**Hand-over note: supermarket and care-home visit**

The customer runs night cleaning in small supermarkets and care homes. They want a commercial floor cleaning robot that sweeps, scrubs and dries hard floors in one pass, with no operator present. Two-person crews service it between shifts.

**What it must do**
- Sweep at least 500 mm wide and scrub at least 280 mm wide.
- Travel at 0.5 m/s and work for 1 hour at full power on one charge.
- Carry 4.5 L of clean water and 2.8 L of dirty water.
- Provide 15 kPa of suction at the motor, as their tender asks.
- Cross 5 mm sills and climb 5 degree ramps when full.

**Where it must fit**
- Pass under counters with 550 mm clear, and between till posts 620 mm apart, with everything that sticks out included.
- Turn round on the spot in a 1 m aisle.
- Weigh no more than 35 kg empty, because two people carry it upstairs.
- Meet IP33. Floors are wet and staff rinse nearby.

**Docks already on site**
- They touch two contacts on the front centre line, 320 and 352 mm above the floor.
- Each contact face is 55 x 18 mm. The dock gives 29.2 V at up to 10 A.

**Daily care**
- Staff must empty, refill and take out the wet cleaning tools without tools and without tipping the machine.

**Business**
- 1,200 robots a year. Works cost should be near 2,500 euros.
- We are a mid-sized maker of cleaning machines with our own assembly, welding, machining and sheet work. Outside firms supply castings, mouldings, profiles, rubber goods, pressings, turned parts, printed parts and circuit boards.

The designer's answer:

## What the floor and the aisle ask

Full, the robot weighs about 35 kg. On a 5 degree ramp gravity pulls back with 35 x 9.81 x sin 5° = 30 N. If both rollers push back at rated torque, they add (0.95 + 0.24) / 0.024 = 50 N. The drive must therefore give 80 N, plus whatever the blades and castors take.

The posts and counters limit width and height. The aisle limits the turning circle, and daily care decides how the tools come out.

## Tools leave sideways, so the wheels go to the rear

I stack the machine: cleaning tools at the floor, tanks above them, circuit boards and computer on top. The body is 400 x 400 mm with 80 mm corners. Its top sensor stands at 487 mm.

| Question | Chosen | Alternative | Why it loses |
|---|---|---|---|
| Drive axle | Rear, 144 mm behind centre | Amidships | A wheel unit is 76 mm wide. One each side of a 310 mm roller makes 462 mm before shells and blocks the roller's way out |
| Tool access | One side door | Tools drop out below | Staff would have to tip 35 kg |
| Wheel drive | Motor inside the wheel | Geared motors inboard | Two of about 110 mm need 220 mm end to end; 124 mm is free between the carriers |
| Blade pressure | Deck floats, screw only lifts | Deck fixed to the screw | A 120 N screw would force the blades into every high spot |
| Frame | Folded steel | Die-cast aluminium | Large dies to repay at 1,200 a year, within a works cost near 2,500 euros; 35 kg leaves room for steel |

The rear axle costs turning room. The brush centre is √(188² + 290²) = 346 mm from the turning point, and its bristles add 87 mm. The circle is 865 mm across, against 650 mm with the axle amidships. It still fits the aisle.

## Sweeping from 550 mm into a 200 mm roller

Two side brushes reach 275 mm from the centre line. Inward they reach to 101 mm and throw the dirt in front of the 200 mm dry roller. Each brush has a 0.35 N m gear motor and three equal gears. The hub snaps on a flatted shaft.

The dry roller hangs in a head that rests on its own bristles and floats 6 mm up and 4 mm down. Its motor gives 0.2 N m at 1,100 rpm. A 20 to 25 tooth belt turns this into 0.25 N m at 880 rpm, before losses. A fan draws the dust into a bag in a slide-out box.

## Wetting, scrubbing and drying on one deck

The scrub roller is 310 mm long. The same belt ratio gives it 1.0 N m at 336 rpm, before losses. Eight nozzles wet a felt wick above it. The squeegee behind is 333.5 mm long and overlaps the roller at both ends. The drive wheels follow it, so they run on wiped floor.

The deck rides on two rods. A lead screw raises it 15 mm for travel. At work the nut drops 5 mm clear, and the deck presses with its weight, about 27 N as an estimate, and two springs of 6 N. Raised, it needs about 27 + 21 = 48 N, against 120 N from the screw.

Roller and squeegee slide out through the door after their levers are turned. The squeegee's nose is tapered and the roller's drive end has a funnel, so both go in by feel.

## Grip and torque at the wheels

At 100 mm diameter, 0.5 m/s is 95 rpm. The 80 N load asks 80 x 0.05 / 2 = 2.0 N m of each wheel, against 2.4 N m rated and 6 N m peak. That leaves 16 N in all for blades and castors.

Each wheel slides on two 10 mm guide screws under two springs. A spring gives 3.0 N/mm x 12 mm = 36 N, so four put 144 N on the axle. Drawing 80 N from that needs friction of up to 0.56, ignoring the wheels' own weight. This is a weak spot on wet floors. Before release the controller must be set to climb ramps with the wet deck raised and the rollers stopped: 30 / 144 = 0.21, plus the dry head's drag.

## Water, suction and an hour of battery

The pump gives 40 mL/min, or 2.4 L in an hour. One filling of clean water lasts nearly two hours, and an hour's dirty water fits its tank.

At 15 kPa the waste tank's lid, about 248 cm², carries 370 N. Tank walls and lid are therefore ribbed. Their stress and creep, and those of the 2.5 mm floor, have still to be worked out. A level sensor stops work before a float closes the air port.

The dock's 29.2 V is 3.65 V for each of eight lithium iron phosphate cells. I choose a 25.6 V, 15 Ah pack, which holds 384 Wh. Without the wheels, full power is about 375 W, of which the two suction motors take 240 W. The wheel motors' rated 2 x 60 W bring it to 495 W.

## Materials and processes at 1,200 a year

| Pieces | Material | Process | What it asks of the shape |
|---|---|---|---|
| Shells, lid, fascia | PC-ABS | Injection moulding | 3 mm walls, draft, slides for side openings |
| Tanks, doors, dust box | ABS | Injection moulding | Draft, ribs instead of thick walls |
| Decks, base, bulkhead | Steel DC01, 2 and 3 mm | Laser cut, folded, powder coated | Straight bends, clinch nuts |
| Wet deck, dry hood, squeegee body | Aluminium 6063-T6 | Extruded, drilled, anodised | One constant section |
| Tool end plates | Aluminium 5052-H32 | Laser cut, reamed | Flat; floor ramps, where needed, cut in the outline |
| Wheel hub and carrier | Aluminium 6061-T6 | Turned, milled | The hub's bearing and magnet seats bored in one chucking |
| Shafts | Stainless 303 | Turned, milled; brush shafts also ground | Flats to carry torque |
| Rails, gears | Acetal | Injection moulding | One rail serves six places |
| Blades, strips, seals | Rubber, foam | Die cut | Flat outlines |

Motors, bearings, belts, fans, pump, battery, sensors, castors and navigation computer are bought.

## Boards above the water, cables down to the tools

Both boards lie on the upper deck, higher than the tanks. Cables drop through windows with edge trim. The scrub motor's cable and the water tube have free loops above the base plate, so the deck can move. Wheel leads pass through the hollow axles. The wet fan's exhaust hose runs down toward the floor.

## Building it and opening it again

Wheels, dry head and wet deck go into the base plate from below. The mid deck follows with bulkhead, wet fan and pump, then the upper deck with the boards, battery and lid. Shells and fascia close the body, and the tanks slide in last.

The four grip screws free the lid with both shells in place. Two thumb screws free the dry roller. With the rear shell off, two screws release the battery clamp and the pack slides out rearward.

## Check against the brief

- **Sweeping and scrubbing width:** met, 550 and 310 mm against 500 and 280 mm. The squeegee spans the scrubbed width; how dry it leaves the floor is to be tested.
- **Height and width:** met as drawn, 487 mm against 550 mm, and 550 mm over the bristles against 620 mm. On its present footprint the 72 mm high pack must grow by 72 x 9 / 15 = 43 mm, and the waste tank by 10 mm. That makes about 540 mm, so the last 10 mm under the counters must be checked on the new layout.
- **Turning in 1 m:** met, 865 mm.
- **Empty mass:** 30 kg as drawn. The larger pack makes it about 32.3 kg, which leaves 2.7 kg for the wheel brakes and the taller body, to be weighed. At 35 kg plus 7.3 kg of water in both tanks, the ramp pulls back with 36 N, and with the deck raised and the rollers stopped the drive keeps 96 - 36 = 60 N for the dry head's drag and the castors.
- **Speed:** the wheel motors reach it, at 95 rpm. Holding it against the blades' drag, and torque and grip on the ramp with the deck raised, are to be tested.
- **Sills:** the lowest tool end plates clear the floor by 7 mm with new rollers, and by less as these wear. A wear limit below 7 - 5 = 2 mm must be set for them. The crossing itself is to be tested.
- **One hour:** missed, 384 Wh / 495 W = 0.78 h with no reserve. The controller therefore turns the robot for its dock at 10% charge, after 384 x 0.9 / 495 = 0.70 h. Before release the pack must grow to 24 Ah and the rating to 515 W, which allows an estimated 10 W to hold each wheel brake open: 614 Wh / 515 W = 1.19 h, or 1.07 h down to 10% charge. That costs money, about 2.3 kg, and room to be found within the 63 mm left under the counters.
- **Clean water:** about 4.5 L to the brim, to be measured. If it falls short, this tank must rise with the waste tank.
- **Dirty water:** missed slightly. The float closes near 2.7 L, and the sensor stops work just before that. Before release the tank must become 10 mm taller, with inlet, float and sensor raised as much: 248 cm² x 1 cm adds 0.25 L, which makes about 2.95 L at the float, to be measured. This too takes height.
- **Suction:** 15 kPa is the motors' rating. Tank sealing is to be tested.
- **IP33:** missed as drawn. The first 3 keeps out a 2.5 mm wire, and the speaker slots are 4 mm wide. They must be narrowed or backed with mesh, and the ways in from below checked; spray is then to be tested.
- **Dock:** met, two 55 x 18 mm contacts at 320 and 352 mm.
- **Daily care:** met. Tanks, dust box, scrub roller and squeegee slide out by hand.
- **No operator present:** not shown. Lidar, camera, ultrasonic and drop sensors and a bumper strip are drawn, but the stopping distance before people and stairs must be worked out, then tested.
- **Works cost:** not costed; a priced parts list is due before release. Folded sheet without large dies, the shared rail and common roller-drive parts serve it.

There is no parking brake, so holding on a ramp is missed. When the robot is parked and switched off, the wheel windings are shorted and the deck rests on its blades. Shorted windings only slow a roll, and the deck's 39 N would need friction of 0.77 to hold back 30 N. Before release each wheel therefore needs a spring-applied brake of at least 1.5 N m, against 36 x 0.05 / 2 = 0.9 N m at 35 kg empty with both tanks full; it costs room beside the wheel, which has to be worked out, and holding on a ramp must then be tested. None of the changes due before release is in the model yet: it still has the 15 Ah pack, the 495 W rating and the lower waste tank and body, and it has no wheel brakes.

design.py (build123d, millimetres) builds the pieces and their assembly, and ends with product, the parts list, where each made piece names the folder of its shop programs. Its other words: bodies: what moves as one, the first standing still; joins: how the copies of a body hold; joints: a tree, each at 0 in the pose drawn; stops: copies that meet at the end of a range; couples: gears, screws, belts and cables; followers: pushed along until they touch; rolls: how it runs on the floor; springs: their two ends; cables: drawn only; order: each copy with the way it comes from, and how far; show: about six seconds of the product at work; along: threaded on before the wire is fixed; pushed: stays until it is moved on; carries: the load of its use; yearly: how many are made in a year; spec: the ratings, loads, sizes and flows of such a product; drives: what moves each axis. Part 1 of 5:

FILE: design.py
"""Commercial floor cleaning robot. The front is at -y, the service door at -x."""
import math
from functools import cache

from build123d import *


LEFT, RIGHT, REAR, FRONT, UP, DOWN = (1, 0, 0), (-1, 0, 0), (0, 1, 0), (0, -1, 0), (0, 0, 1), (0, 0, -1)
BOTH = (-1, 1)
CUT, KEEP = Mode.SUBTRACT, Mode.INTERSECT
DRAFT, DEEP_DRAFT = 1, 0.55

# Body
HALF, CORNER, WALL, GAP = 200, 80, 3, 0.5
FLAT, INNER = HALF - CORNER, HALF - WALL
ROOM_HALF = 195.7  # inside of a shell at its closed end
HEM, SEAM, RIM, TOP, BEVEL = 40, 424, 431, 449, 13
SPLIT = 8  # seam between the shells, middle of grips and light bars
ARCH, ARCH_FRONT, ARCH_SIDE = 86, (103, 150), -73  # cut-away corners over the side brushes
LEFT_HEM = 68  # of the front shell, which slides off over the left brush arm
DOOR_Y, DOOR_TOP, DOOR_R, JAMB_BEVEL = (-125, 103), 207, 10, 1
DOOR_RIBS_Y, DOOR_RIBS_Z, RIB_H = (-117, -88, -59, -30), (90, 115, 140, 166, 191), 6
COVER_Y, COVER_Z = (-105, -37), 379
GRIP_W, GRIP_Z, GRIP_R, GRIP_PITCH, GRILLE_PITCH = 74, (393, 420), 9, 52, 4.5
GRIP_T = 3
SLOTS, SLOT_W = (((107, 416), (82, 382)), ((91, 416), (79, 399)), ((110, 398), (98, 381))), 4
SIDE_PANE, SIDE_PANE_AT = (60, 50), (-100, 257)
FASCIA_X, FASCIA_Z, FASCIA_R = 182, (108, 300), 10
HOOK_X, HOOK_W, HOOK_L, BARB = 60, 12, 9, 0.8
BAR_X, BAR_W = 106, 24  # uprights behind the fascia
BEZEL_X, BEZEL_Z, BEZEL_SEAT = 91, (181, 283), 1.5
MOUTH, THROAT, CAMERA_Z, HOOD_DEPTH, HOOD_PITCH = (136, 43), (108, 20), 248, 18, 156
PANE_X, PANE_Z, PANE_ANGLE, PANE_FRAME = (124, 174), (118, 165), 23, 3.5
CONTACT, CONTACT_Z, CONTACT_T, CONTACT_PITCH = (55, 18), (352, 320), 8, 30
INSULATOR_PITCH, LUG_T, LUG_BARREL = 72, 0.8, (6.5, 9)
SONAR, SONAR_BODY, SONAR_Z, SONAR_PITCH = (54, 29), (48, 23), 397, 26
STRIP_X, STRIP_Z, STRIP_PEGS, STRIP_SEAT = (104, 128), (63, 86), (-90, -30, 30, 90), 1.2
RIBBON = (196, 16, 0.5)  # pressure switch behind the bumper strip
LIGHT_L, LIGHT_X = 146, (189.4, 198.2)
PLINTH, PLINTH_TOP, PLINTH_PITCH, LIDAR_D, LIDAR_FOOT, LIDAR_TOP, LIDAR_PITCH = 62, 461, 46, 54, 50, 487, 28
STOP_AT = (-35, 128)
HINGE_X, HINGE_SET, ARM_H, ARM_R, ARM_DRAFT, SWING = 187, 16, 24.6, (22, 26), 0.7, 110
ARM_BORE, ARM_HOLES, DOOR_ARM_HOLES = 5.02, [(32, 0), (42, 0)], [(53, 0), (32, -25), (32, 25)]
DOOR_HINGE = (-HINGE_X, DOOR_Y[0] - HINGE_SET, 153.5)
COVER_HINGE = (HINGE_X, COVER_Y[0] - HINGE_SET, (COVER_Z + SEAM) / 2)
STRIKE_AT, STRIKE_PITCH, STRIKE_X, STRIKE_T = (72, 190), 24, -192.5, 1.5
PANEL_Y, PANEL_Z, PANEL_TAB = (28, 102), (160, 208), -182
COVER_MAGNET_Y, DOOR_MAGNET, DOOR_SWITCH_AT = -45, (15, 5), (56, 186)
STAY_X, STAY_Y, STAY_TOE = (-156, -122), -107, -122  # bracket under the door's pin: its web and the end of its foot

# Frame
T, BASE_T = 2, 3
LOW, HIGH, STEP_Y, BASE_X = 70, 118, 3, 156  # undersides of the base plate's two levels
MID, UPPER, CARRIER_Z = 211, 367, 434  # undersides of the decks, top of the lid carrier
FRAME_Y, FRAME_X, FLANGE, HOLE_IN = 183, 116, 20, 12
SIDE_X, SIDE_Y = 136, (10, 150)
DOCK_X, DOCK_W, BULKHEAD_Y, BULKHEAD_X = -42, 80, 19, 186
CHEEK_X, CHEEK_Y, CARRIER_Y = 178, (-92, 118), (-30, 46)
WING_ANGLE, WING_Z, LASER_AT, LASER_PITCH = 25, 142, 28, 18
SIDE_LASER, CAMERA_Y, CAMERA_PITCH = (-176, -98, 256), -152, 60
SWITCH_Y, SPEAKER_Y = -62, 96
DUCT_Y, WINDOW_R = -151, 6
WINDOWS = {  # ways of the cables: size, thickness of the sheet, places
    "Trunk edging": ((72, 44), T, [(132, -30, z) for z in (MID, UPPER)]),
    "Duct edging": ((48, 44), T, [(6, -26, z) for z in (MID, UPPER)]),
    "Front duct edging": ((74, 14), T, [(s * 93, DUCT_Y, z) for z in (MID, UPPER) for s in BOTH]),
    "Base edging": ((28, 26), BASE_T, [(62, 38, HIGH), (58, 97, HIGH), (2, -22, LOW)])}
RAIL, RAIL_PITCH, RAIL_Y, RAIL_X = (12, 104, 6), 60, 97, -102
RAIL_NOSE = (4, 14, 3.5)  # lead-in at each end: to each side, along, downward
CLIFF, CLIFF_PITCH, CLIFF_FRONT, CLIFF_REAR, REAR_FLANGE_X = (24, 14, 9), 16, (88, 91), (83, 103), 97
BATTERY_X, BATTERY_Y, BATTERY_Z, STRAP_X, PAD_X = 135, (93, 183), (133, 205), 32, 112
POWER_BOARD, POWER_AT = (130, 90), (90, -97)
MAIN_BOARD, MAIN_AT = (170, 90), (-68, -97)
POWER_PLUGS = {"battery": (30, 30), "wheel driver": (10, 33), "dry fan": (-14, 35), "wet fan": (-32, 35), "computer supply": (-46, 22), "link out": (-54, -2),
               "main switch": (50, -8), "charger": (40, -34), "stop": (12, -37), "watch out": (-38, -37)}
MAIN_PLUGS = {"link in": (68, -2), "dry motor": (67, 35), "scrub motor": (50, 35), "pump": (37, 37), "lift motor": (22, 37), "home switch": (7, 37), "can": (-7, 37), "computer": (-21, 37),
              "rear sonar": (-36, 37), "left light": (-50, 37), "right light": (-61, 37),
              "left brush": (62, -37), "right brush": (44, -37), "left laser": (24, -37), "front sonar": (6, -37), "side laser": (-22, -37), "right laser": (-40, -37),
              "watch in": (49, -8), "floor": (-58, -37), "tanks": (-77, 2), "gauge": (-77, 22)}
BOARD_IN, BOARD_R, BOARD_Z, BOARD_T = 5, 3, UPPER + 10, 1.6
COMPUTER, COMPUTER_AT = (130, 90, 30), (70, 110)
DRIVER, DRIVER_AT = (150, 76, 30), (75, -102)

# Wheels and castors
WHEEL_D, WHEEL_W, WHEEL_X, WHEEL_Y = 100, 42, 96, 144
HUB_D, MAGNET_D, STATOR_D, HUB_PCD, HUB_SCREWS = 90, 78, 68, 84, 6
CARRIER_X, CARRIER_SIZE, CARRIER_DROP, GUIDE_PITCH, GUIDE_L, GRUB_PITCH = 77, (30, 68, 50), 22, 44, 90, 14
WHEEL_TRAVEL, SEAT_WASHER = 10, (20, 8.4, 3)
CASTOR_X, CASTOR_Y, CASTOR_D, CASTOR_TRAIL = 50, -145, 50, 22

# Side brushes
BRUSH_X, BRUSH_Y, BRUSH_R, TUFTS, BRUSH_PHASE = 188, -146, 87, 7, (32, 46)
BRUSH_HUB_D, BRUSH_HUB_Z, CASE_Z, CASE_R = 34, (26, 48.5), (49, 62), 15.5
GEAR_TEETH, GEAR_Z, GEAR_PITCH = 19, (51.5, 57.5), 19  # module 1
MOTOR_X, MOTOR_OFFSET, MOTOR_RING = 2 * GEAR_PITCH, 7, 15.5
CASE_SCREWS = [(x, s * 12.5) for x in (9.5, 27) for s in BOTH]
BRACKET_T, BRACKET_SCREWS = 3, [(x, s * 12) for x in (80, 102) for s in BOTH]
BRUSH_MOTOR_SCREWS = [(MOTOR_X + MOTOR_OFFSET + MOTOR_RING * math.cos(a), MOTOR_RING * math.sin(a)) for a in map(math.radians, (-60, 0, 60))]
ARM_LINE = ((15, 28.5), (25, 25), (33, 18), (45, 14.2))  # middle line of a brush arm
TUFT = (5.6, 2.6)

# Rollers, wet deck and dry head
ROLLER_D, CORE_D, CORE_BORE = 48, 35, 32
AXIS_Z = ROLLER_D / 2
SCRUB_Y, SCRUB_L, DRY_Y, DRY_L, SQUEEGEE_Y = 38, 310, -66, 200, 76
DECK_X, DECK_Y, DECK_Z, PLATE_T = 165, (10, 92), (52, 56), 4
DECK_PORTS, GALLERY, NOZZLES, NOZZLE_PITCH = ((15, 48), (57, 48)), (24, 51), 8, 38
GALLERY_D, GALLERY_FLOOR, NOZZLE_D, WICK = 4.2, 46.5, 0.5, (4, 2)  # each nozzle drops 400 Pa at its share of the flow
HOOD_X, HOOD_W = (-118, 108), 56
HOOD_PORTS = [(DRY_Y + s * 22, 48) for s in BOTH]
HOOD_HANGERS = [(x, y) for x in (-13, 85) for y, _ in HOOD_PORTS]
HOOD_LIP, HOOD_FLOAT, HOOD_BUSH = 20, (-4, 6), (14, 8.3, 42)  # the head rests on its bristles, and its bushes are long so that the roller's drag doesn't jam it
HOOD_NECK_D, HOOD_NECK_PITCH, HOOD_NUT = 12, 1, (15, 3)  # each bush is held in the base by a panel nut M12 x 1
HOOD_BUSH_HOLE = HOOD_NECK_D + 0.1
HOOD_POST = HOOD_BUSH[2] + HOOD_FLOAT[1] - HOOD_FLOAT[0]
DUST_RISER = (20, 19, 24)
BELT_PITCH, BELT_TEETH, MOTOR_TEETH, ROLLER_TEETH, BELT_C = 3, 59, 20, 25, 54.7  # HTD 3M
BELT_TAKE_UP = 1  # each way, in the motor's slots
SCRUB_BELT_ANGLE, DRY_BELT_ANGLE = 90, 18
SKID_Z, SKID_RISE = 7, 9  # the end plates ride over a sill on their ramps
SPINDLE_PCD, PULLEY_SET, GUARD_EARS = 23, 3, ((34, 24), (34, -24))
SCRUB_MOTOR, DRY_MOTOR = (42, 41.5, 67, 25, 32, 4), (36, 26.5, 57, 22, 28, 3)  # diameter, gearbox, can, boss, screw circle, thread
IDLER_REACH = 18.1
LEVER_Z, LEVER_T, LEVER_SWING, HOOK_R, LATCH_MAGNET_Z = 90, 1.5, 88, (9.5, 14), 42
END_T, END_W, DOWEL_PITCH, DOWEL_Z, END_PORTS = 8, 30, 16, 55, ((-9, 47.8), (9, 47.8))
BLADE_H, BLADE_T, BLADE_SCREWS, BLADE_PITCH, BLADE_SCREW_Z, NOTCH_PITCH = 24, 2, 10, 32, 16, 64
NOTCH, BLADE_SHOULDER, BLADE_HEAD = (5, 7), (4, 1.7), 9
NOSE_SIDE, NOSE_TOP, NOSE_UNDER = (8, 30), (10, 2), (14, 3.5)  # lead-in of the squeegee: length and angle, length and drop, length and rise
SQUEEGEE_X, SQUEEGEE_W = (-DECK_X - PLATE_T, DECK_X - GAP), 20
STRIP_SCREWS_X = (-95, -35, 25, 85)
LIFT, LIFT_Y, ROD_X, ROD_L, BRIDGE_Z, BRIDGE_PITCH = 15, 68, 120, 110, 90, 64
DECK_SINK, HOME_GAP = 5, 1  # at work the nut stands this far below first touch, and the deck floats on pile and blades with its weight and springs
STOP_TUBE = (16, 13, HIGH - DECK_Z[1] - 10 - LIFT)  # round each lift spring: it meets the base before the deck reaches the home switch
NUT_FLANGE, SHOE, BRIDGE_W = 3.5, (39.2, 26, 3), 32
LEAD_END = BRIDGE_Z - T - NUT_FLANGE - SHOE[2] - DECK_SINK  # a washer on the lead screw's end stops the shoe
SUPPORT_PITCH, BUSH_PCD, NEMA17, NUT_PCD = 32, 24, 31, 16
RISER_X, FEED_X, HOME_AT = -68, -30, (30, 42)

# Dust box, tanks and their ports
BOX_X, BOX_W, BOX_Z, BOX_RAILS, HANDLE_AT = (-176, -47), 72, (79, 195), 44, (-181, 130)
DUST_PORTS, DUST_INLET_X, CATCH, LOOP_L, LOOP_GAP = (112, 166), 14, 10, 13, (0.15, 0.3)
BOX_KEY, BOX_KEY_Z = (40, 12), 150  # upside down it meets the door's bracket; a lid that is turned round meets it with a loop
CATCH_Z = sum(BOX_Z) - BOX_KEY_Z
TANK_Y, TANK_SEAM, TANK_Z, BAY_Z, TANK_X, POST_X, POST_W = 22, 122, (216.5, 361), (215.5, 362.5), 194, -28, 12
TANK_LID_Z, TANK_FLOOR, FILL_D, FILL_AT = (355, 353.5), MID + T + RAIL[2], 60, (80, 110)
WASTE_RAILS, CLEAN_RAILS, SCOOP_X = (-165, -75), (10, 165), (-88, 50)
WALL_RIBS_Y, WALL_RIBS_FRONT, WALL_RIBS_REAR = (55, 88, 115), (-94,), (-100, -66)
LID_RIBS_X, LID_RIBS_Y, LID_RIB_H, LID_INSET, LID_SEAL = (-168, -112, -88), (102, 140), 18, 4.2, (3, 4)
WASTE_IN, WASTE_OUT, CLEAN_OUT, PORT_D = (RISER_X, 340), (-140, 326), (15, 231), 24
TANK_MAGNETS, HOLD_MAGNET_D = ((-104, 300), (80, 260)), 20
PAD_SENSOR, LEVEL_SENSORS, TANK_SWITCH_AT = (14, 20, 2.5), ((-100, 332), (50, 234)), (-83, 296)
HORN, EXHAUST_X, EXHAUST_END = (58, 22, 19), -172, 76  # outlet of the wet fan: length, offset, depth; its hose
EXHAUST_Y = BULKHEAD_Y - T - HORN[2]
SPIGOT_PITCH, SPIGOT_T, FAN_PCD, PUMP_AT, PUMP_PITCH, HOSE_Y = 42, 3.5, 54, (62, -32), 46, -8
HOSE_BEND = 40  # least radius of the spiral suction hose, at its axis


# ---------------------------------------------------------------- sketches and features
def level(z):
    return Plane.XY.offset(z)


def across(y):
    """Sketch plane with x to the right and z up; positive depths run to the front."""
    return Plane.XZ.offset(-y)


def side(x):
    """Sketch plane with y to the right and z up; positive depths run along +x."""
    return Plane.YZ.offset(x)


def at(point, way=UP, x_dir=None):
    return Plane(point, z_dir=way, x_dir=x_dir).location


def poly(*points):
    """A closed outline; a third number rounds that corner."""
    if sum(a[0] * b[1] - a[1] * b[0] for a, b in zip(points, points[1:] + points[:1])) < 0:
        points = points[::-1]
    corners = []
    for i, p in enumerate(points):
        a, b, c = (Vector(q[0], q[1]) for q in (points[i - 1], p, points[(i + 1) % len(points)]))
        if len(p) > 2 and p[2]:
            u, w = (a - b).normalized(), (c - b).normalized()
            half = math.radians(u.get_angle(w)) / 2
            run = p[2] / math.tan(half)
            corners.append((b + u * run, b + (u + w).normalized() * (p[2] / math.sin(half) - p[2]), b + w * run))
        else:
            corners.append((b,))
    edges = []
    for here, following in zip(corners, corners[1:] + corners[:1]):
        if len(here) == 3:
            edges.append(Edge.make_three_point_arc(*here))
        if (following[0] - here[-1]).length > 1e-6:
            edges.append(Edge.make_line(here[-1], following[0]))
    return Face(Wire(edges))


def rect(u0, u1, v0, v1, r=0, grow=0):
    (u0, u1), (v0, v1) = sorted((u0, u1)), sorted((v0, v1))
    return poly(*((u, v, r + grow if r else 0) for u, v in ((u0 - grow, v0 - grow), (u1 + grow, v0 - grow), (u1 + grow, v1 + grow), (u0 - grow, v1 + grow))))


def centred(size, u=0, v=0, r=0, grow=0):
    return rect(u - size[0] / 2, u + size[0] / 2, v - size[1] / 2, v + size[1] / 2, r, grow)


def oval(size, u=0, v=0, grow=0):
    return centred(size, u, v, min(size) / 2, grow)


def disc(d, u=0, v=0):
    return Face(Wire.make_circle(d / 2, Plane((u, v, 0))))


def slot(a, b, width):
    run = Vector(*b) - Vector(*a)
    return Location(((a[0] + b[0]) / 2, (a[1] + b[1]) / 2, 0), math.degrees(math.atan2(run.Y, run.X))) * oval((run.length + width, width))


def polar(r, angle, u=0, v=0):
    return u + r * math.cos(math.radians(angle)), v + r * math.sin(math.radians(angle))


def ring(pcd, count, start=0, u=0, v=0):
    return [polar(pcd / 2, start + 360 * k / count, u, v) for k in range(count)]


def grid(size, u=0, v=0):
    return [(u + a * size[0] / 2, v + b * size[1] / 2) for a in BOTH for b in BOTH]


def row(count, pitch, middle=0):
    return [middle + (k - (count - 1) / 2) * pitch for k in range(count)]


def hexagon(across_flats):
    return poly(*ring(across_flats / math.cos(math.pi / 6), 6))


def d_section(d, over_flat):
    """A shaft with one flat, which looks along +x."""
    x = over_flat - d / 2
    y = math.sqrt(d * d / 4 - x * x)
    return Face(Wire([Edge.make_line((x, -y), (x, y)), Edge.make_three_point_arc((x, y), (-d / 2, 0), (x, -y))]))


def bent(points, t=T, r=None):
    """Section of a folded strip along its middle line, with inner bend radius r."""
    r = t if r is None else r
    line = [Vector(*p) for p in points]
    ways = [(b - a).normalized() for a, b in zip(line, line[1:])]
    faces = []
    for hand in BOTH:
        face = []
        for p, u, w in zip(line, ways[:1] + ways, ways + ways[-1:]):
            q = p + Vector(-(u + w).Y, (u + w).X) * (hand * t / 2 / (1 + u.dot(w)))
            turn = u.cross(w).Z * hand
            face.append((q.X, q.Y, 0 if abs(turn) < 1e-9 or not r else r if turn > 0 else r + t))
        faces.append(face)
    return poly(*faces[0], *faces[1][::-1])


def prism(sketch, plane, depth, draft=0, mode=Mode.ADD):
    """Extrudes one or several outlines from a plane; with draft they narrow as they go."""
    faces = sketch if isinstance(sketch, list) else [sketch]
    if not draft:
        return extrude([plane.location * f for f in faces], amount=depth, dir=plane.z_dir, mode=mode)
    solids = [Solid.extrude_taper(f, (0, 0, abs(depth)), draft) for f in faces]
    return add([plane.location * (s if depth > 0 else s.mirror(Plane.XY)) for s in solids], mode=mode)


def block(x, y, z, mode=Mode.ADD):
    prism(rect(*x, *y), level(z[0]), z[1] - z[0], mode=mode)


def posts(spots, d, plane, depth, draft=0, mode=Mode.ADD):
    prism([disc(d, *p) for p in spots], plane, depth, draft, mode)


def holes(spots, d, plane, depth, draft=0):
    prism([disc(d, *p) for p in spots], plane, depth, draft, CUT)


def turned(profile, place=Location(), mode=Mode.ADD):
    """Revolves a half section (radius, height) about z."""
    add(place * Solid.revolve(Plane.XZ.location * poly(*profile), 360, Axis.Z), mode=mode)


def tube(outer, inner, z0, z1):
    return [(inner / 2, z0), (outer / 2, z0), (outer / 2, z1), (inner / 2, z1)]


def countersinks(spots, d, plane):
    for u, v in spots:
        turned([(0, 0), (d / 2, 0), (0, -d / 2)], plane.location * Location((u, v, 0)), CUT)


def wells(spots, plane, depth, bore, hole, floor=2.5):
    """Cored bosses that carry a screw's head down to the piece behind."""
    way = math.copysign(1, depth)
    posts(spots, bore + 4, plane, depth, DRAFT)
    holes(spots, bore + 0.1, plane.offset(-way * WALL), depth + way * (WALL - floor), DRAFT)
    holes(spots, hole, plane, depth)


def screw_holes(name, d, only=None, beyond=2):
    """Holes along a set of screws from SCREWS: d is the thread's size where they are tapped."""
    size, way, spots = SCREWS[name]
    add([Solid.make_cylinder(d / 2, float(size.split("x")[1]) + beyond, Plane(p, z_dir=-Vector(way))) for p in spots[only or slice(None)]], mode=CUT)


def seats(name):
    return [at(p, SCREWS[name][1]) for p in SCREWS[name][2]]


# ---------------------------------------------------------------- places of the units
def hinged(axis, hand):
    """A door's own frame: z is the pin, the skin lies toward -x, the leaf toward +y."""
    return Location(axis) if hand < 0 else Location(axis, (0, 180, 0))


def belt_frame(x, y, angle):
    """Origin on a roller's axis at the drive plate's outer face; x runs to the motor, z outward."""
    return at((x + PLATE_T, y, AXIS_Z), LEFT, (0, *polar(1, angle)))


WHEELS = [at((s * WHEEL_X, WHEEL_Y, WHEEL_D / 2), (s, 0, 0), DOWN) for s in BOTH]
WHEEL_CARRIERS = [Location((s * CARRIER_X, WHEEL_Y, WHEEL_D / 2)) for s in BOTH]
GUIDES = [(s * CARRIER_X, y) for s in BOTH for y in row(2, GUIDE_PITCH, WHEEL_Y)]
CASTORS = [Location((s * CASTOR_X, CASTOR_Y, LOW), 90) for s in BOTH]
BRUSH_ARMS = [Location((-BRUSH_X, BRUSH_Y, 0)), Location((BRUSH_X, BRUSH_Y, 0), 180)]
BRUSH_TURNS = [Location((0, 0, 0), BRUSH_PHASE[0]), Location((0, 0, 0), BRUSH_PHASE[1] - 180)]
BELTS = [belt_frame(DECK_X, SCRUB_Y, SCRUB_BELT_ANGLE), belt_frame(HOOD_X[1], DRY_Y, DRY_BELT_ANGLE)]
SPINDLES = [b * Location((0, 0, -PLATE_T), (180, 0, 0)) for b in BELTS]
BELT_MOTORS = [b * Location((BELT_C, 0, -PLATE_T)) for b in BELTS]
ROLLER_ENDS = [at((-SCRUB_L / 2, SCRUB_Y, AXIS_Z), RIGHT), at((-DRY_L / 2, DRY_Y, AXIS_Z), RIGHT)]
LEVERS = [Location((-DECK_X - PLATE_T - END_T / 2, y, LEVER_Z)) for y in (SCRUB_Y, SQUEEGEE_Y)]
DOOR = hinged(DOOR_HINGE, -1)
COVERS = [hinged((s * COVER_HINGE[0], *COVER_HINGE[1:]), s) for s in BOTH]
SIDES = [Location((0, SPLIT, 0), 180), Location((0, SPLIT, 0))]
WING_ROOT = (FRAME_X + 2, -FRAME_Y + T / 2)
WINGS = [at((s * x, y, WING_Z), (s * math.sin(math.radians(WING_ANGLE)), -math.cos(math.radians(WING_ANGLE)), 0), UP) * Location((0, 0, T / 2))
         for s in BOTH for x, y in [polar(LASER_AT, WING_ANGLE, *WING_ROOT)]]
LASERS = WINGS + [at(SIDE_LASER, RIGHT, UP)]
CLIFFS = [at((s * x, end * FRAME_Y, z), (0, end, 0), (-end, 0, 0)) for end, (x, z) in zip(BOTH, (CLIFF_FRONT, CLIFF_REAR)) for s in BOTH]
SPIGOTS = [at((DUST_INLET_X, DRY_Y, LOW - SPIGOT_T), UP, LEFT), at((DOCK_X + T, DRY_Y, DUST_PORTS[0]), LEFT, REAR),
           at((RISER_X, SQUEEGEE_Y, HIGH + BASE_T + 1), UP, LEFT), at((WASTE_IN[0], BULKHEAD_Y - T, WASTE_IN[1]), FRONT, LEFT)]
FANS = [at((DOCK_X + T, DRY_Y, DUST_PORTS[1]), LEFT, UP), at((WASTE_OUT[0], BULKHEAD_Y - T, WASTE_OUT[1]), FRONT, UP)]
PORT_SEALS = [at((DOCK_X, DRY_Y, z), RIGHT) for z in DUST_PORTS] + [at((x, BULKHEAD_Y, z), REAR) for x, z in (WASTE_IN, WASTE_OUT)]
RAILS = [Location((RAIL_X, y, LOW + BASE_T), 90) for y in row(2, BOX_RAILS, DRY_Y)] + [Location((x, RAIL_Y, MID + T)) for x in WASTE_RAILS + CLEAN_RAILS]
SIDE_PANE_SEAT = Location((-ROOM_HALF, -INNER, 0), DEEP_DRAFT) * at((0, INNER + SIDE_PANE_AT[0], SIDE_PANE_AT[1]), LEFT, REAR)
BOARD_HOLES = [grid([v - 2 * BOARD_IN for v in size]) + middle for size, middle in ((POWER_BOARD, []), (MAIN_BOARD, [(5, 21), (-8, -36), (-68, 13)]))]
BOARD_POSTS = [(x + u, y + v) for (x, y), spots in zip((POWER_AT, MAIN_AT), BOARD_HOLES) for u, v in spots]
COMPUTER_HOLES, DRIVER_HOLES = grid((COMPUTER[0] - 10, COMPUTER[1] - 20)), grid((DRIVER[0] - 10, DRIVER[1] - 20))
LID_BOSSES = grid((110, 50), 0, SPLIT) + grid((300, 50), 0, SPLIT)
INSULATOR_HOLES = [(x, z) for x in row(2, INSULATOR_PITCH) for z in CONTACT_Z]
CONTACT_HOLES = [(x, z) for z in CONTACT_Z for x in row(2, CONTACT_PITCH)]
BLADE_HOLES = row(BLADE_SCREWS, BLADE_PITCH, sum(SQUEEGEE_X) / 2)
CONTACT_BACK = -HALF - GAP + CONTACT_T
DOCK_HOLES = [(DOCK_X + HOLE_IN, y) for y in row(2, DOCK_W - 20, DRY_Y)]
FRONT_HOLES = [(x, -FRAME_Y + HOLE_IN) for x in (-92, 0, 92)]
SIDE_HOLES_LOW, SIDE_HOLES_TOP = row(2, 120, sum(SIDE_Y) / 2), row(2, 80, sum(SIDE_Y) / 2)
REAR_SCREW_Z = (103, 385)


def carried(places, spots, z):
    return [tuple((p * Location((u, v, z))).position) for p in places for u, v in spots]


def arm_lean(z):
    return abs(z) * math.tan(math.radians(ARM_DRAFT))


def arm_seats(leaf_frame, spots):
    return [tuple((leaf_frame * Location((-1 - arm_lean(z), y, z))).position) for y, z in spots]


# Sets of screws: size, the side on which the heads lie, the seats of the heads. Machine screws go in with thread locker.
SCREWS = {
    "Frame foot screw": ("ISO7380 M4x8", DOWN, [(*p, LOW) for p in FRONT_HOLES + DOCK_HOLES]),
    "Side frame screw": ("ISO7380 M4x8", DOWN, [(s * (SIDE_X + HOLE_IN), y, HIGH) for s in BOTH for y in SIDE_HOLES_LOW]),
    "Mid deck screw": ("ISO7380 M4x6", UP, [(*p, MID + T) for p in DOCK_HOLES + [(s * (SIDE_X + HOLE_IN), y) for s in BOTH for y in SIDE_HOLES_TOP]]),
    "Mid deck front screw": ("ISO7380 M4x6", FRONT, [(s * 70, -FRAME_Y, MID + T - HOLE_IN) for s in BOTH]),
    "Bulkhead screw": ("ISO7380 M4x6", DOWN, [(x, BULKHEAD_Y - HOLE_IN, MID) for x in (-120, -10, 172)]),
    "Upper deck screw": ("ISO7380 M4x6", UP, [(*p, UPPER + T) for p in FRONT_HOLES + [(x, BULKHEAD_Y - HOLE_IN) for x in (-150, 0, 150)]]),
    "Front shell screw": ("ISO7380 M4x8", FRONT, [(s * BAR_X, -FRAME_Y - 2.5, z) for s in BOTH for z in (120, 286)]),
    "Rear shell screw": ("ISO7380 M4x8", REAR, [(s * x, FRAME_Y + 2.5, z) for x, z in zip((50, 80), REAR_SCREW_Z) for s in BOTH]),
    "Strap foot screw": ("ISO7380 M4x8", UP, [(s * STRAP_X, BATTERY_Y[0] - HOLE_IN, HIGH + BASE_T + T) for s in BOTH]),
    "Battery clamp screw": ("ISO7380 M4x8", REAR, [(s * STRAP_X, FRAME_Y + T, REAR_SCREW_Z[0]) for s in BOTH]),
    "Box rail screw": ("ISO10642 M3x10", UP, carried(RAILS[:2], [(0, y) for y in row(2, RAIL_PITCH)], RAIL[2])),
    "Tank rail screw": ("ISO10642 M3x10", UP, carried(RAILS[2:], [(0, y) for y in row(2, RAIL_PITCH)], RAIL[2])),
    "Brush arm screw": ("ISO7380 M4x14", DOWN, carried(BRUSH_ARMS, BRACKET_SCREWS, CASE_Z[1])),
    "Brush motor screw": ("ISO7380 M3x6", DOWN, carried(BRUSH_ARMS, BRUSH_MOTOR_SCREWS, CASE_Z[1])),
    "Gear case screw": ("TAPPING 2.9x9.5", UP, carried(BRUSH_ARMS, CASE_SCREWS, CASE_Z[1] + BRACKET_T)),
    "Right hub screw": ("ISO7380 M3x10", LEFT, carried(WHEELS[:1], ring(HUB_PCD, HUB_SCREWS), 0)),
    "Left hub screw": ("ISO7380 M3x10", RIGHT, carried(WHEELS[1:], ring(HUB_PCD, HUB_SCREWS), 0)),
    "Axle set screw": ("ISO4026 M6x16", DOWN, carried(WHEEL_CARRIERS, [(x, 0) for x in row(2, GRUB_PITCH)], -CARRIER_DROP)),
    "Hood hanger screw": ("ISO4762 M4x60", UP, [(*p, DECK_Z[1] + HOOD_POST + 1) for p in HOOD_HANGERS]),
    "Dry drive plate screw": ("ISO10642 M4x12", LEFT, [(HOOD_X[1] + PLATE_T, *p) for p in HOOD_PORTS]),
    "Dry idler plate screw": ("DIN653 M4x12", RIGHT, [(HOOD_X[0] - PLATE_T, *p) for p in HOOD_PORTS]),
    "Wet drive plate screw": ("ISO10642 M4x12", LEFT, [(DECK_X + PLATE_T, *p) for p in DECK_PORTS]),
    "Latch plate screw": ("ISO7380 M4x12", RIGHT, [(-DECK_X - PLATE_T, *p) for p in DECK_PORTS]),
    "Spindle screw": ("ISO7380 M3x10", LEFT, carried(BELTS, ring(SPINDLE_PCD, 3), 0)),
    "Scrub motor screw": ("ISO7380 M4x10", LEFT, carried(BELTS[:1], ring(SCRUB_MOTOR[4], 4, 0, BELT_C), 0)),
    "Dry motor screw": ("ISO7380 M3x10", LEFT, carried(BELTS[1:], ring(DRY_MOTOR[4], 4, 0, BELT_C), 0)),
    "Belt guard screw": ("ISO7380 M3x6", LEFT, carried(BELTS, GUARD_EARS, 2)),
    "Squeegee end screw": ("ISO10642 M3x16", RIGHT, [(SQUEEGEE_X[0] - END_T, SQUEEGEE_Y + y, z) for y, z in END_PORTS]),
    "Front blade screw": ("SHOULDER M3x6", FRONT, [(x, SQUEEGEE_Y - SQUEEGEE_W / 2 - BLADE_SHOULDER[1], BLADE_SCREW_Z) for x in BLADE_HOLES]),
    "Rear blade screw": ("SHOULDER M3x6", REAR, [(x, SQUEEGEE_Y + SQUEEGEE_W / 2 + BLADE_SHOULDER[1], BLADE_SCREW_Z) for x in BLADE_HOLES]),
    "Dry strip screw": ("SHOULDER M3x6", REAR, [(x, DRY_Y + HOOD_W / 2 + BLADE_SHOULDER[1], BLADE_SCREW_Z) for x in STRIP_SCREWS_X]),
    "Rod support screw": ("ISO7380 M4x10", UP, [(x, SQUEEGEE_Y, DECK_Z[1] + 5.8) for s in BOTH for x in row(2, SUPPORT_PITCH, s * ROD_X)]),
    "Lift bridge screw": ("ISO7380 M4x6", UP, [(x, LIFT_Y, DECK_Z[1] + T) for x in row(2, BRIDGE_PITCH)]),
    "Lift nut screw": ("ISO10642 M3x6", DOWN, [(*p, BRIDGE_Z - T - NUT_FLANGE - SHOE[2]) for p in ring(NUT_PCD, 2, 90, 0, LIFT_Y)]),
    "Lift stop screw": ("ISO7380 M4x8", DOWN, [(0, LIFT_Y, LEAD_END - 1)]),
    "Lift motor screw": ("ISO7380 M3x6", DOWN, [(*p, HIGH) for p in grid((NEMA17, NEMA17), 0, LIFT_Y)]),
    "Ball bush screw": ("ISO7380 M3x8", UP, [(*p, HIGH + BASE_T + 5) for s in BOTH for p in ring(BUSH_PCD, 4, 45, s * ROD_X, SQUEEGEE_Y)]),
    "Base spigot screw": ("ISO7380 M3x8", DOWN, carried(SPIGOTS[:1], ring(SPIGOT_PITCH, 2), 0)),
    "Dock spigot screw": ("ISO7380 M3x8", LEFT, carried(SPIGOTS[1:2], ring(SPIGOT_PITCH, 2), SPIGOT_T)),
    "Riser spigot screw": ("ISO7380 M3x8", UP, carried(SPIGOTS[2:3], ring(SPIGOT_PITCH, 2), SPIGOT_T)),
    "Tank spigot screw": ("ISO7380 M3x8", FRONT, carried(SPIGOTS[3:], ring(SPIGOT_PITCH, 2), SPIGOT_T)),
    "Dry fan screw": ("ISO7380 M4x8", RIGHT, carried(FANS[:1], ring(FAN_PCD, 3), -T)),
    "Wet fan screw": ("ISO7380 M4x8", REAR, carried(FANS[1:], ring(FAN_PCD, 3), -T)),
    "Pump screw": ("ISO7380 M3x8", UP, [(*p, MID + T + 3) for p in ring(PUMP_PITCH, 2, 90, *PUMP_AT)]),
    "Driver screw": ("ISO7380 M4x8", UP, carried([Location(DRIVER_AT)], DRIVER_HOLES, MID + T + 3)),
    "Computer screw": ("ISO7380 M4x8", UP, carried([Location(COMPUTER_AT)], COMPUTER_HOLES, UPPER + T + 3)),
    "Board screw": ("ISO7380 M3x6", UP, [(*p, BOARD_Z + BOARD_T) for p in BOARD_POSTS]),
    "Camera screw": ("ISO7380 M3x6", REAR, [(x, CAMERA_Y + T, CAMERA_Z) for x in row(2, CAMERA_PITCH)]),
    **{f"{name} laser screw": ("ISO7380 M3x6", tuple(-Plane(p).z_dir), carried([p], ring(LASER_PITCH, 2, 90), -T)) for name, p in zip(("Right", "Left", "Side"), LASERS)},
    "Magnet panel screw": ("TAPPING 2.9x9.5", LEFT, [(PANEL_TAB + T, y, 198) for y in (46, 90)]),
    "Lid screw": ("TAPPING 2.9x9.5", DOWN, [(*p, CARRIER_Z - T) for p in LID_BOSSES]),
    "Plinth screw": ("TAPPING 2.2x9.5", DOWN, [(*p, TOP - WALL) for p in grid((PLINTH_PITCH, PLINTH_PITCH))]),
    "Lidar screw": ("ISO7380 M3x6", DOWN, [(*p, CARRIER_Z - T) for p in grid((LIDAR_PITCH, LIDAR_PITCH))]),
    **{f"{name} grip screw": ("ISO7380 M4x10", (s, 0, 0), [(s * (CHEEK_X + GRIP_T), y, sum(GRIP_Z) / 2) for y in row(2, GRIP_PITCH, SPLIT)]) for name, s in (("Right", -1), ("Left", 1))},
    "Insulator screw": ("TAPPING 2.9x9.5", REAR, [(x, CONTACT_BACK + 4, z) for x, z in INSULATOR_HOLES]),
    "Contact screw": ("ISO7380 M3x8", REAR, [(x, CONTACT_BACK + 4, z) for x, z in CONTACT_HOLES]),
    "Terminal screw": ("ISO7380 M3x5", REAR, [(0, CONTACT_BACK + LUG_T + 0.5, z) for z in CONTACT_Z]),
    "Front cliff screw": ("ISO7380 M3x8", REAR, carried(CLIFFS[:2], ring(CLIFF_PITCH, 2), -T)),
    "Rear cliff screw": ("ISO7380 M3x8", FRONT, carried(CLIFFS[2:], ring(CLIFF_PITCH, 2), -BASE_T)),
    "Door bracket screw": ("ISO7380 M4x8", DOWN, [(x, STAY_TOE + 6, LOW) for x in row(2, 20, sum(STAY_X) / 2)]),
    "Camera hood screw": ("TAPPING 2.9x9.5", REAR, [(x, -FRAME_Y - 5.5, CAMERA_Z) for x in row(2, HOOD_PITCH)]),
    "Door arm screw": ("TAPPING 2.9x9.5", LEFT, arm_seats(DOOR, DOOR_ARM_HOLES)),
    "Right cover screw": ("TAPPING 2.9x9.5", LEFT, arm_seats(COVERS[0], ARM_HOLES)),
    "Left cover screw": ("TAPPING 2.9x9.5", RIGHT, arm_seats(COVERS[1], ARM_HOLES)),
    "Strike screw": ("WOOD 2.5x6", LEFT, [(STRIKE_X, y, STRIKE_AT[1]) for y in row(2, STRIKE_PITCH, STRIKE_AT[0])]),
}

ALL, CLINCH = slice(None), {3: (4.2, 6.3, 1.5), 4: (5.4, 7.9, 2)}  # self-clinching nuts: hole, diameter, height
# The screws that each sheet takes in such nuts: set, which of the set, depth of the sheet's back behind their seats
CLINCHED = {
    "Base plate-1": [("Strap foot screw", ALL, T + BASE_T), ("Battery clamp screw", ALL, T + BASE_T), ("Rear shell screw", slice(2), 2.5 + BASE_T), ("Brush arm screw", ALL, LOW + BASE_T - CASE_Z[1])],
    "Side frame-1": [("Side frame screw", slice(2), BASE_T + T), ("Mid deck screw", slice(2, 4), 2 * T)],
    "Side frame-2": [("Side frame screw", slice(2, 4), BASE_T + T), ("Mid deck screw", slice(4, 6), 2 * T)],
    "Dust dock-1": [("Frame foot screw", slice(3, 5), BASE_T + T), ("Mid deck screw", slice(2), 2 * T), ("Dock spigot screw", ALL, SPIGOT_T + T)],
    "Front frame-1": [("Frame foot screw", slice(3), BASE_T + T), ("Upper deck screw", slice(3), 2 * T), ("Front shell screw", ALL, 2.5 + T)],
    "Mid deck-1": [("Mid deck front screw", ALL, 2 * T), ("Driver screw", ALL, 3 + T), ("Pump screw", ALL, 3 + T), ("Tank rail screw", ALL, RAIL[2] + T)],
    "Bulkhead-1": [("Bulkhead screw", ALL, 2 * T), ("Upper deck screw", slice(3, 6), 2 * T), ("Tank spigot screw", ALL, SPIGOT_T + T)],
    "Upper deck-1": [("Computer screw", ALL, 3 + T), ("Rear shell screw", slice(2, 4), 2.5 + T)],
    "Lid carrier-1": [(f"{hand} grip screw", ALL, GRIP_T + 2 * T) for hand in ("Right", "Left")],
}
NUTS = {d: [(sheet, Vector(seat) - Vector(way) * depth, -Vector(way)) for sheet, sets in CLINCHED.items() for name, only, depth in sets
            for size, way, spots in [SCREWS[name]] if f"M{d}x" in size for seat in spots[only]] for d in CLINCH}


def clinch_holes(sheet):
    add([Solid.make_cylinder(CLINCH[d][0] / 2, BASE_T, Plane(point, z_dir=-way)) for d in NUTS for owner, point, way in NUTS[d] if owner == sheet], mode=CUT)


def windows(*levels):
    for size, t, spots in WINDOWS.values():
        for x, y, z in spots:
            if z in levels:
                prism(centred(size, x, y, WINDOW_R), level(z), t, mode=CUT)

# ---------------------------------------------------------------- skin
def plan(inset=0):
    return centred((2 * HALF, 2 * HALF), r=CORNER, grow=-inset)


def shell_room(end):
    """Plan of the inside of the front (-1) or rear (1) shell, which widens toward its open side."""
    wide = ROOM_HALF + (INNER + 60) * math.tan(math.radians(DEEP_DRAFT))
    return poly((-ROOM_HALF, end * INNER, CORNER - WALL), (ROOM_HALF, end * INNER, CORNER - WALL), (wide, -end * 60), (-wide, -end * 60))


def door_outline(grow=0):
    y0, y1 = DOOR_Y[0] - grow, DOOR_Y[1] + grow
    return poly((y0, ARCH), (ARCH_SIDE, HEM), (y1, HEM), (y1, DOOR_TOP + grow, DOOR_R + grow), (y0, DOOR_TOP + grow, DOOR_R + grow))


def door_opening():
    for grow, depth, draft in ((0, 10, 0), (JAMB_BEVEL, 2 * JAMB_BEVEL, 45)):
        y0, y1, top, r = DOOR_Y[0] - grow, DOOR_Y[1] + grow, DOOR_TOP + grow, DOOR_R + grow
        prism(poly((y0, 0), (y1, 0), (y1, top, r), (y0, top, r)), side(-HALF), depth, draft, CUT)


def strip_outline(grow=0):
    (low, high), (z0, z1), slant = STRIP_X, STRIP_Z, 2.4 * grow
    return poly((-low - grow, z0 - grow, 4), (low + grow, z0 - grow, 4), (high + slant, z1 + grow, 3), (-high - slant, z1 + grow, 3))


def fascia_opening(grow=0, mode=Mode.ADD):
    prism(rect(-FASCIA_X, FASCIA_X, *FASCIA_Z, r=FASCIA_R, grow=grow + 0.06), across(-HALF - 1), -CORNER, DRAFT, mode)


def shell_screws(name):
    return [(x, z) for x, _, z in SCREWS[name][2]]


def make_front_shell():
    with BuildPart() as shell:
        with BuildSketch(level(HEM)):
            add(plan())
            add(shell_room(-1), mode=CUT)
        extrude(amount=SEAM - HEM)
        prism(poly((-HALF - 1, HEM), (SPLIT, HEM), (SPLIT, COVER_Z, 4), (COVER_Y[0], COVER_Z), (COVER_Y[0], SEAM), (-HALF - 1, SEAM)), side(-HALF), 2 * HALF, mode=KEEP)
        # corners cut away over the brushes, and the door's opening
        prism([poly((s * ARCH_FRONT[0], HEM), (s * ARCH_FRONT[1], ARCH), (s * HALF, ARCH), (s * HALF, HEM)) for s in BOTH], across(DOOR_Y[0]), CORNER, mode=CUT)
        prism(poly((DOOR_Y[0], ARCH), (ARCH_SIDE, HEM), (DOOR_Y[0], HEM)), side(-HALF), 2 * HALF, mode=CUT)
        block((INNER - 2, HALF), (DOOR_Y[0], SPLIT), (HEM, LEFT_HEM), CUT)
        door_opening()
        # window of the side laser
        prism(centred(SIDE_PANE, *SIDE_PANE_AT, r=11), side(-HALF), 6, 45, CUT)
        prism(centred(SIDE_PANE, r=6, grow=0.2), Plane(SIDE_PANE_SEAT), WALL, mode=CUT)
        # opening of the fascia, with two uprights behind it and ledges for its hooks
        fascia_opening(0, CUT)
        prism([rect(*row(2, BAR_W, s * BAR_X), *FASCIA_Z, grow=2) for s in BOTH], across(-INNER), -2.5)
        wells(shell_screws("Front shell screw"), across(-INNER), FRAME_Y - INNER, 10, 4.5)
        prism([centred((HOOK_W + 6, 1.8), s * HOOK_X, z + way * 0.9) for s in BOTH for z, way in zip(FASCIA_Z, BOTH)], across(-INNER), -HOOK_L, 0.5)
        # contacts, ultrasonic sensor and bumper strip
        prism([oval(CONTACT, 0, z, 0.3) for z in CONTACT_Z] + [oval(SONAR_BODY, 0, SONAR_Z, 0.1)], across(-HALF), -WALL, mode=CUT)
        posts(INSULATOR_HOLES, 6.4, across(-INNER), -INNER - CONTACT_BACK, DRAFT)
        holes(INSULATOR_HOLES, 2.3, across(CONTACT_BACK), 6)
        prism(strip_outline(0.2), across(-HALF), -STRIP_SEAT, mode=CUT)
        holes([(x, sum(STRIP_Z) / 2) for x in (0, *STRIP_PEGS)], 4, across(-HALF), -WALL)
    return shell.part


def make_rear_shell():
    with BuildPart() as shell:
        with BuildSketch(level(HEM)):
            add(plan())
            add(shell_room(1), mode=CUT)
        extrude(amount=SEAM - HEM)
        prism(poly((HALF + 1, HEM), (SPLIT + GAP, HEM), (SPLIT + GAP, COVER_Z + GAP, 4 + GAP), (COVER_Y[1], COVER_Z + GAP), (COVER_Y[1], SEAM), (HALF + 1, SEAM)), side(-HALF), 2 * HALF, mode=KEEP)
        door_opening()
        # bays of the tanks, with a post between them
        bay = poly((TANK_SEAM, BAY_Z[0]), (HALF + 1, BAY_Z[0]), (HALF + 1, BAY_Z[1]), (TANK_SEAM, BAY_Z[1], 8))
        for s in BOTH:
            prism(bay, side(POST_X + s * POST_W / 2), s * 2 * HALF, mode=CUT)
        # grips and speaker slots on both sides
        prism([rect(*row(2, GRIP_W, SPLIT), *GRIP_Z, r=GRIP_R)] + [slot(a, b, SLOT_W) for a, b in SLOTS], side(-HALF), 2 * HALF, mode=CUT)
        wells(shell_screws("Rear shell screw"), across(INNER), INNER - FRAME_Y, 10, 4.5)
        prism(oval(SONAR_BODY, 0, SONAR_Z, 0.1), across(HALF), WALL, mode=CUT)
    return shell.part


LID_SLOPE = math.degrees(math.atan2(BEVEL, TOP - RIM))
LID_SIDE_WALL = WALL / math.cos(math.radians(LID_SLOPE))


@cache
def lid_body(wall=0):
    """The lid's outer form, or with a wall the room inside it."""
    knee = RIM - wall * math.tan(math.radians(LID_SLOPE / 2))
    lean = (knee - SEAM - 0.3) * math.tan(math.radians(DRAFT))
    with BuildPart() as body:
        prism(plan(wall - lean), level(SEAM + 0.3), knee - SEAM - 0.3, DRAFT)
        prism(plan(wall), level(knee), TOP - wall - knee, LID_SLOPE)
    return body.part


def light_outline(grow=0):
    return oval((LIGHT_X[1] - LIGHT_X[0], LIGHT_L), sum(LIGHT_X) / 2, 0, grow)


def make_lid():
    with BuildPart() as tabs:
        prism([Location((0, 0, 0), turn) * rect(HALF - 15, HALF - 4.3, y - 1, y + 1) for turn in (0, 90, 180, 270) for y in row(2, 212)], level(TOP - WALL), SEAM - 5 - TOP + WALL, 0.55)
        prism(plan(WALL / 2 - 12), level(SEAM - 10), TOP - SEAM + 10, LID_SLOPE, KEEP)
    with BuildPart() as lid:
        add(lid_body())
        add(lid_body(WALL), mode=CUT)
        # ribs, and tabs that hold the shells' top edges out
        prism([centred((2 * HALF - 60, 1.7), 0, y) for y in (-130, -70, 70)] + [centred((1.7, 2 * HALF - 60), x) for x in (-100, 100)], level(TOP - WALL), -7, 0.5)
        add(tabs.part)
        posts(LID_BOSSES, 6.8, level(TOP - WALL), CARRIER_Z - TOP + WALL, DRAFT)
        holes(LID_BOSSES, 2.4, level(CARRIER_Z), 11, 0.6)
        prism([place * light_outline() for place in SIDES], level(TOP), RIM - 5 - TOP, DRAFT, CUT)
        holes([(0, 0)], LIDAR_FOOT + 1, level(TOP), -WALL)
        holes([STOP_AT], 16.2, level(TOP), -WALL)
        screw_holes("Plinth screw", 2.6)
    return lid.part


def make_light_bar():
    with BuildPart() as bar:
        prism(light_outline(-0.05), level(TOP), RIM - 5 - TOP, DRAFT)
        edge = [(HALF - BEVEL + 0.2, TOP), (HALF + 0.2, RIM)]
        prism(poly(*edge, *[(x - LID_SIDE_WALL - 0.2, z) for x, z in edge[::-1]]), across(LIGHT_L), 2 * LIGHT_L, mode=KEEP)
        block(LIGHT_X, (-LIGHT_L, LIGHT_L), (TOP - 4.9, TOP), CUT)  # a land in place of the feather edge
    return bar.part

def make_lidar_plinth():
    height, spots = PLINTH_TOP - TOP, grid((PLINTH_PITCH, PLINTH_PITCH))
    with BuildPart() as plinth:
        prism(centred((PLINTH, PLINTH), r=12), level(0), height, DRAFT)
        fillet(plinth.edges().group_by(Axis.Z)[-1], 1)
        prism(centred((PLINTH, PLINTH), r=12, grow=-2), level(0), height - 2, DRAFT, CUT)
        posts(spots, 6.2, level(height - 2), 2 - height, DRAFT)
        holes(spots, 1.85, level(0), 9, 0.6)
        holes([(0, 0)], LIDAR_FOOT + 1, level(0), height)
    return plinth.part


def make_fascia():
    with BuildPart() as frames:
        prism([rect(s * PANE_X[0], s * PANE_X[1], *PANE_Z, r=2, grow=PANE_FRAME) for s in BOTH], across(-HALF), -40, 2)
        prism(plan(0.8), level(FASCIA_Z[0]), FASCIA_Z[1] - FASCIA_Z[0], mode=CUT)
    with BuildPart() as fascia:
        with BuildSketch(level(FASCIA_Z[0])):
            add(plan())
            add(plan(WALL), mode=CUT)
        extrude(amount=FASCIA_Z[1] - FASCIA_Z[0])
        fascia_opening(-0.3, KEEP)
        prism(rect(-BEZEL_X, BEZEL_X, *BEZEL_Z, r=10, grow=0.2), across(-HALF), -BEZEL_SEAT, mode=CUT)
        prism(centred(MOUTH, 0, CAMERA_Z, 10), across(-HALF), -WALL, mode=CUT)
        holes([(x, CAMERA_Z) for x in row(2, HOOD_PITCH)], 6.8, across(-HALF), -WALL)
        prism([rect(s * PANE_X[0], s * PANE_X[1], *PANE_Z, r=8, grow=0.5) for s in BOTH], across(-HALF), -40, 2, CUT)
        add(frames.part, mode=CUT)
        # snap hooks, ramped both ways: a pull at the camera's mouth frees them
        for z, way in zip(FASCIA_Z, BOTH):
            edge, catch = z - way * 0.32, -INNER + HOOK_L + 0.1
            hook = poly((-INNER, edge), (catch - 0.4, edge - way * 0.1), (catch + 0.7, z + way * BARB), (catch + 1.2, z + way * BARB), (catch + 3.6, edge - way * 0.6), (catch + 3.6, edge - way * 1.5), (-INNER, edge - way * 1.7))
            for s in BOTH:
                prism(hook, side(s * HOOK_X - HOOK_W / 2), HOOK_W)
    return fascia.part


def make_bezel():
    spots, back = [(x, CAMERA_Z) for x in row(2, HOOD_PITCH)], -HALF + BEZEL_SEAT
    with BuildPart() as bezel:
        prism(rect(-BEZEL_X, BEZEL_X, *BEZEL_Z, r=10), across(back), BEZEL_SEAT + 0.5)
        prism(centred(MOUTH, 0, CAMERA_Z, 10), across(back), WALL, mode=CUT)
        posts(spots, 6.4, across(back), -8, DRAFT)
        holes(spots, 2.3, across(back + 8), 8.2)
    return bezel.part


HOOD_SLOPE = math.degrees(math.atan2((MOUTH[1] - THROAT[1]) / 2, HOOD_DEPTH - WALL))


def make_camera_hood():
    depth, slope = HOOD_DEPTH - WALL, HOOD_SLOPE
    with BuildPart() as hood:
        prism(centred((HOOD_PITCH + 16, MOUTH[1] + 10), r=8), level(0), 2)
        prism(centred(MOUTH, r=14, grow=2.5), level(0), depth + 2, slope)
        prism(centred(MOUTH, r=14), level(0), depth, slope, CUT)
        prism(oval((THROAT[0] - 18, THROAT[1] - 4)), level(depth), 2, mode=CUT)
        wells(ring(HOOD_PITCH, 2), level(0), 8.5, 6.8, 3.2, floor=2)
    return hood.part


def make_corner_pane():
    """About the axis of the body's corner, symmetric about +x."""
    radius, half = CORNER - WALL, 22
    with BuildPart() as pane:
        with BuildSketch():
            Circle(radius)
            Circle(radius - 2, mode=CUT)
        extrude(amount=PANE_Z[1] - PANE_Z[0], both=True)
        prism(centred((2 * polar(radius, half)[1], PANE_Z[1] - PANE_Z[0] + 8), r=6), side(radius - 10), 10, 0.6, KEEP)
    return pane.part


def make_side_pane():
    with BuildPart() as pane:
        with BuildSketch():
            RectangleRounded(*SIDE_PANE, 6)
        extrude(amount=2)
    return pane.part


def ribbon_outline(grow=0):
    middle = sum(STRIP_Z) / 2
    with BuildSketch() as outline:
        add(centred(RIBBON[:2], 0, middle, 2, grow))
        add([disc(7 - 2 * grow, x, middle) for x in STRIP_PEGS], mode=CUT)
    return outline.face()


def make_bumper_strip():
    back = -HALF + STRIP_SEAT
    with BuildPart() as strip:
        prism(strip_outline(), across(back), STRIP_SEAT + 1.2, 2)
        prism(ribbon_outline(0.3), across(back), RIBBON[2], mode=CUT)
        for x in STRIP_PEGS:  # barbed pegs
            turned([(0, 0), (1.95, 0), (1.95, WALL - STRIP_SEAT), (2.35, WALL - STRIP_SEAT + 0.2), (1.5, 4), (0, 4)], at((x, back, sum(STRIP_Z) / 2), REAR))
    return strip.part


def make_charging_contact():
    with BuildPart() as contact:
        with BuildSketch():
            SlotOverall(*CONTACT)
        extrude(amount=CONTACT_T)
        for x in row(3, CONTACT_PITCH / 2):  # M3; the middle one clamps the lead's lug on the brass
            turned([(0, 0), (1.5, 0), (1.5, 4.8), (1.25, 4.8), (1.25, 6), (0, 6.75)], Location((x, 0, 0)), CUT)
    return contact.part


def make_contact_insulator():
    with BuildPart() as plate:
        prism(centred((INSULATOR_PITCH + 14, CONTACT_Z[0] - CONTACT_Z[1] + 20), 0, sum(CONTACT_Z) / 2, 5), across(CONTACT_BACK), -4)
        holes(INSULATOR_HOLES + CONTACT_HOLES, 3.4, across(CONTACT_BACK), -4)
        prism([oval((16, 10), 2, z) for z in CONTACT_Z], across(CONTACT_BACK), -4, mode=CUT)  # room for the lugs
    return plate.part


def make_grip_pocket():
    """The floor's back lies on z = 0."""
    depth, size = INNER - 0.1 - CHEEK_X, (GRIP_W, GRIP_Z[1] - GRIP_Z[0])
    with BuildPart() as pocket:
        prism(centred(size, r=GRIP_R, grow=GRIP_T), level(depth), -depth, 4)
        prism(centred(size, r=GRIP_R, grow=GRIP_T + 1), level(depth), -2)
        prism(centred(size, r=GRIP_R), level(depth), GRIP_T - depth, 4, CUT)
        holes(ring(GRIP_PITCH, 2), 4.5, level(0), GRIP_T)
        holes([(u, v) for u in row(9, GRILLE_PITCH) for v in row(4, GRILLE_PITCH)], 2.2, level(0), GRIP_T)
    return pocket.part


SKIN, LINING = HINGE_X - HALF, HINGE_X - INNER  # a leaf's two faces in its own frame


def leaf(outline, lowest, spots):
    """A leaf with the bevel that lets its hinge edge pass the shell, and the bosses of its hinge arm."""
    prism(outline, side(SKIN), WALL)
    beside = rect(0, HINGE_SET + GAP + DOOR_R, lowest, HALF) - outline
    extrude(side(SKIN + 0.8).location * beside, amount=2 * WALL, dir=(2.2, 1.8, 0), mode=CUT)
    for y, z in spots:
        posts([(y, z)], 6.4, side(LINING), RIB_H + arm_lean(z), DRAFT)


def arm_pilots(spots):
    holes(spots, 2.3, side(LINING + RIB_H + 1), -8.2)
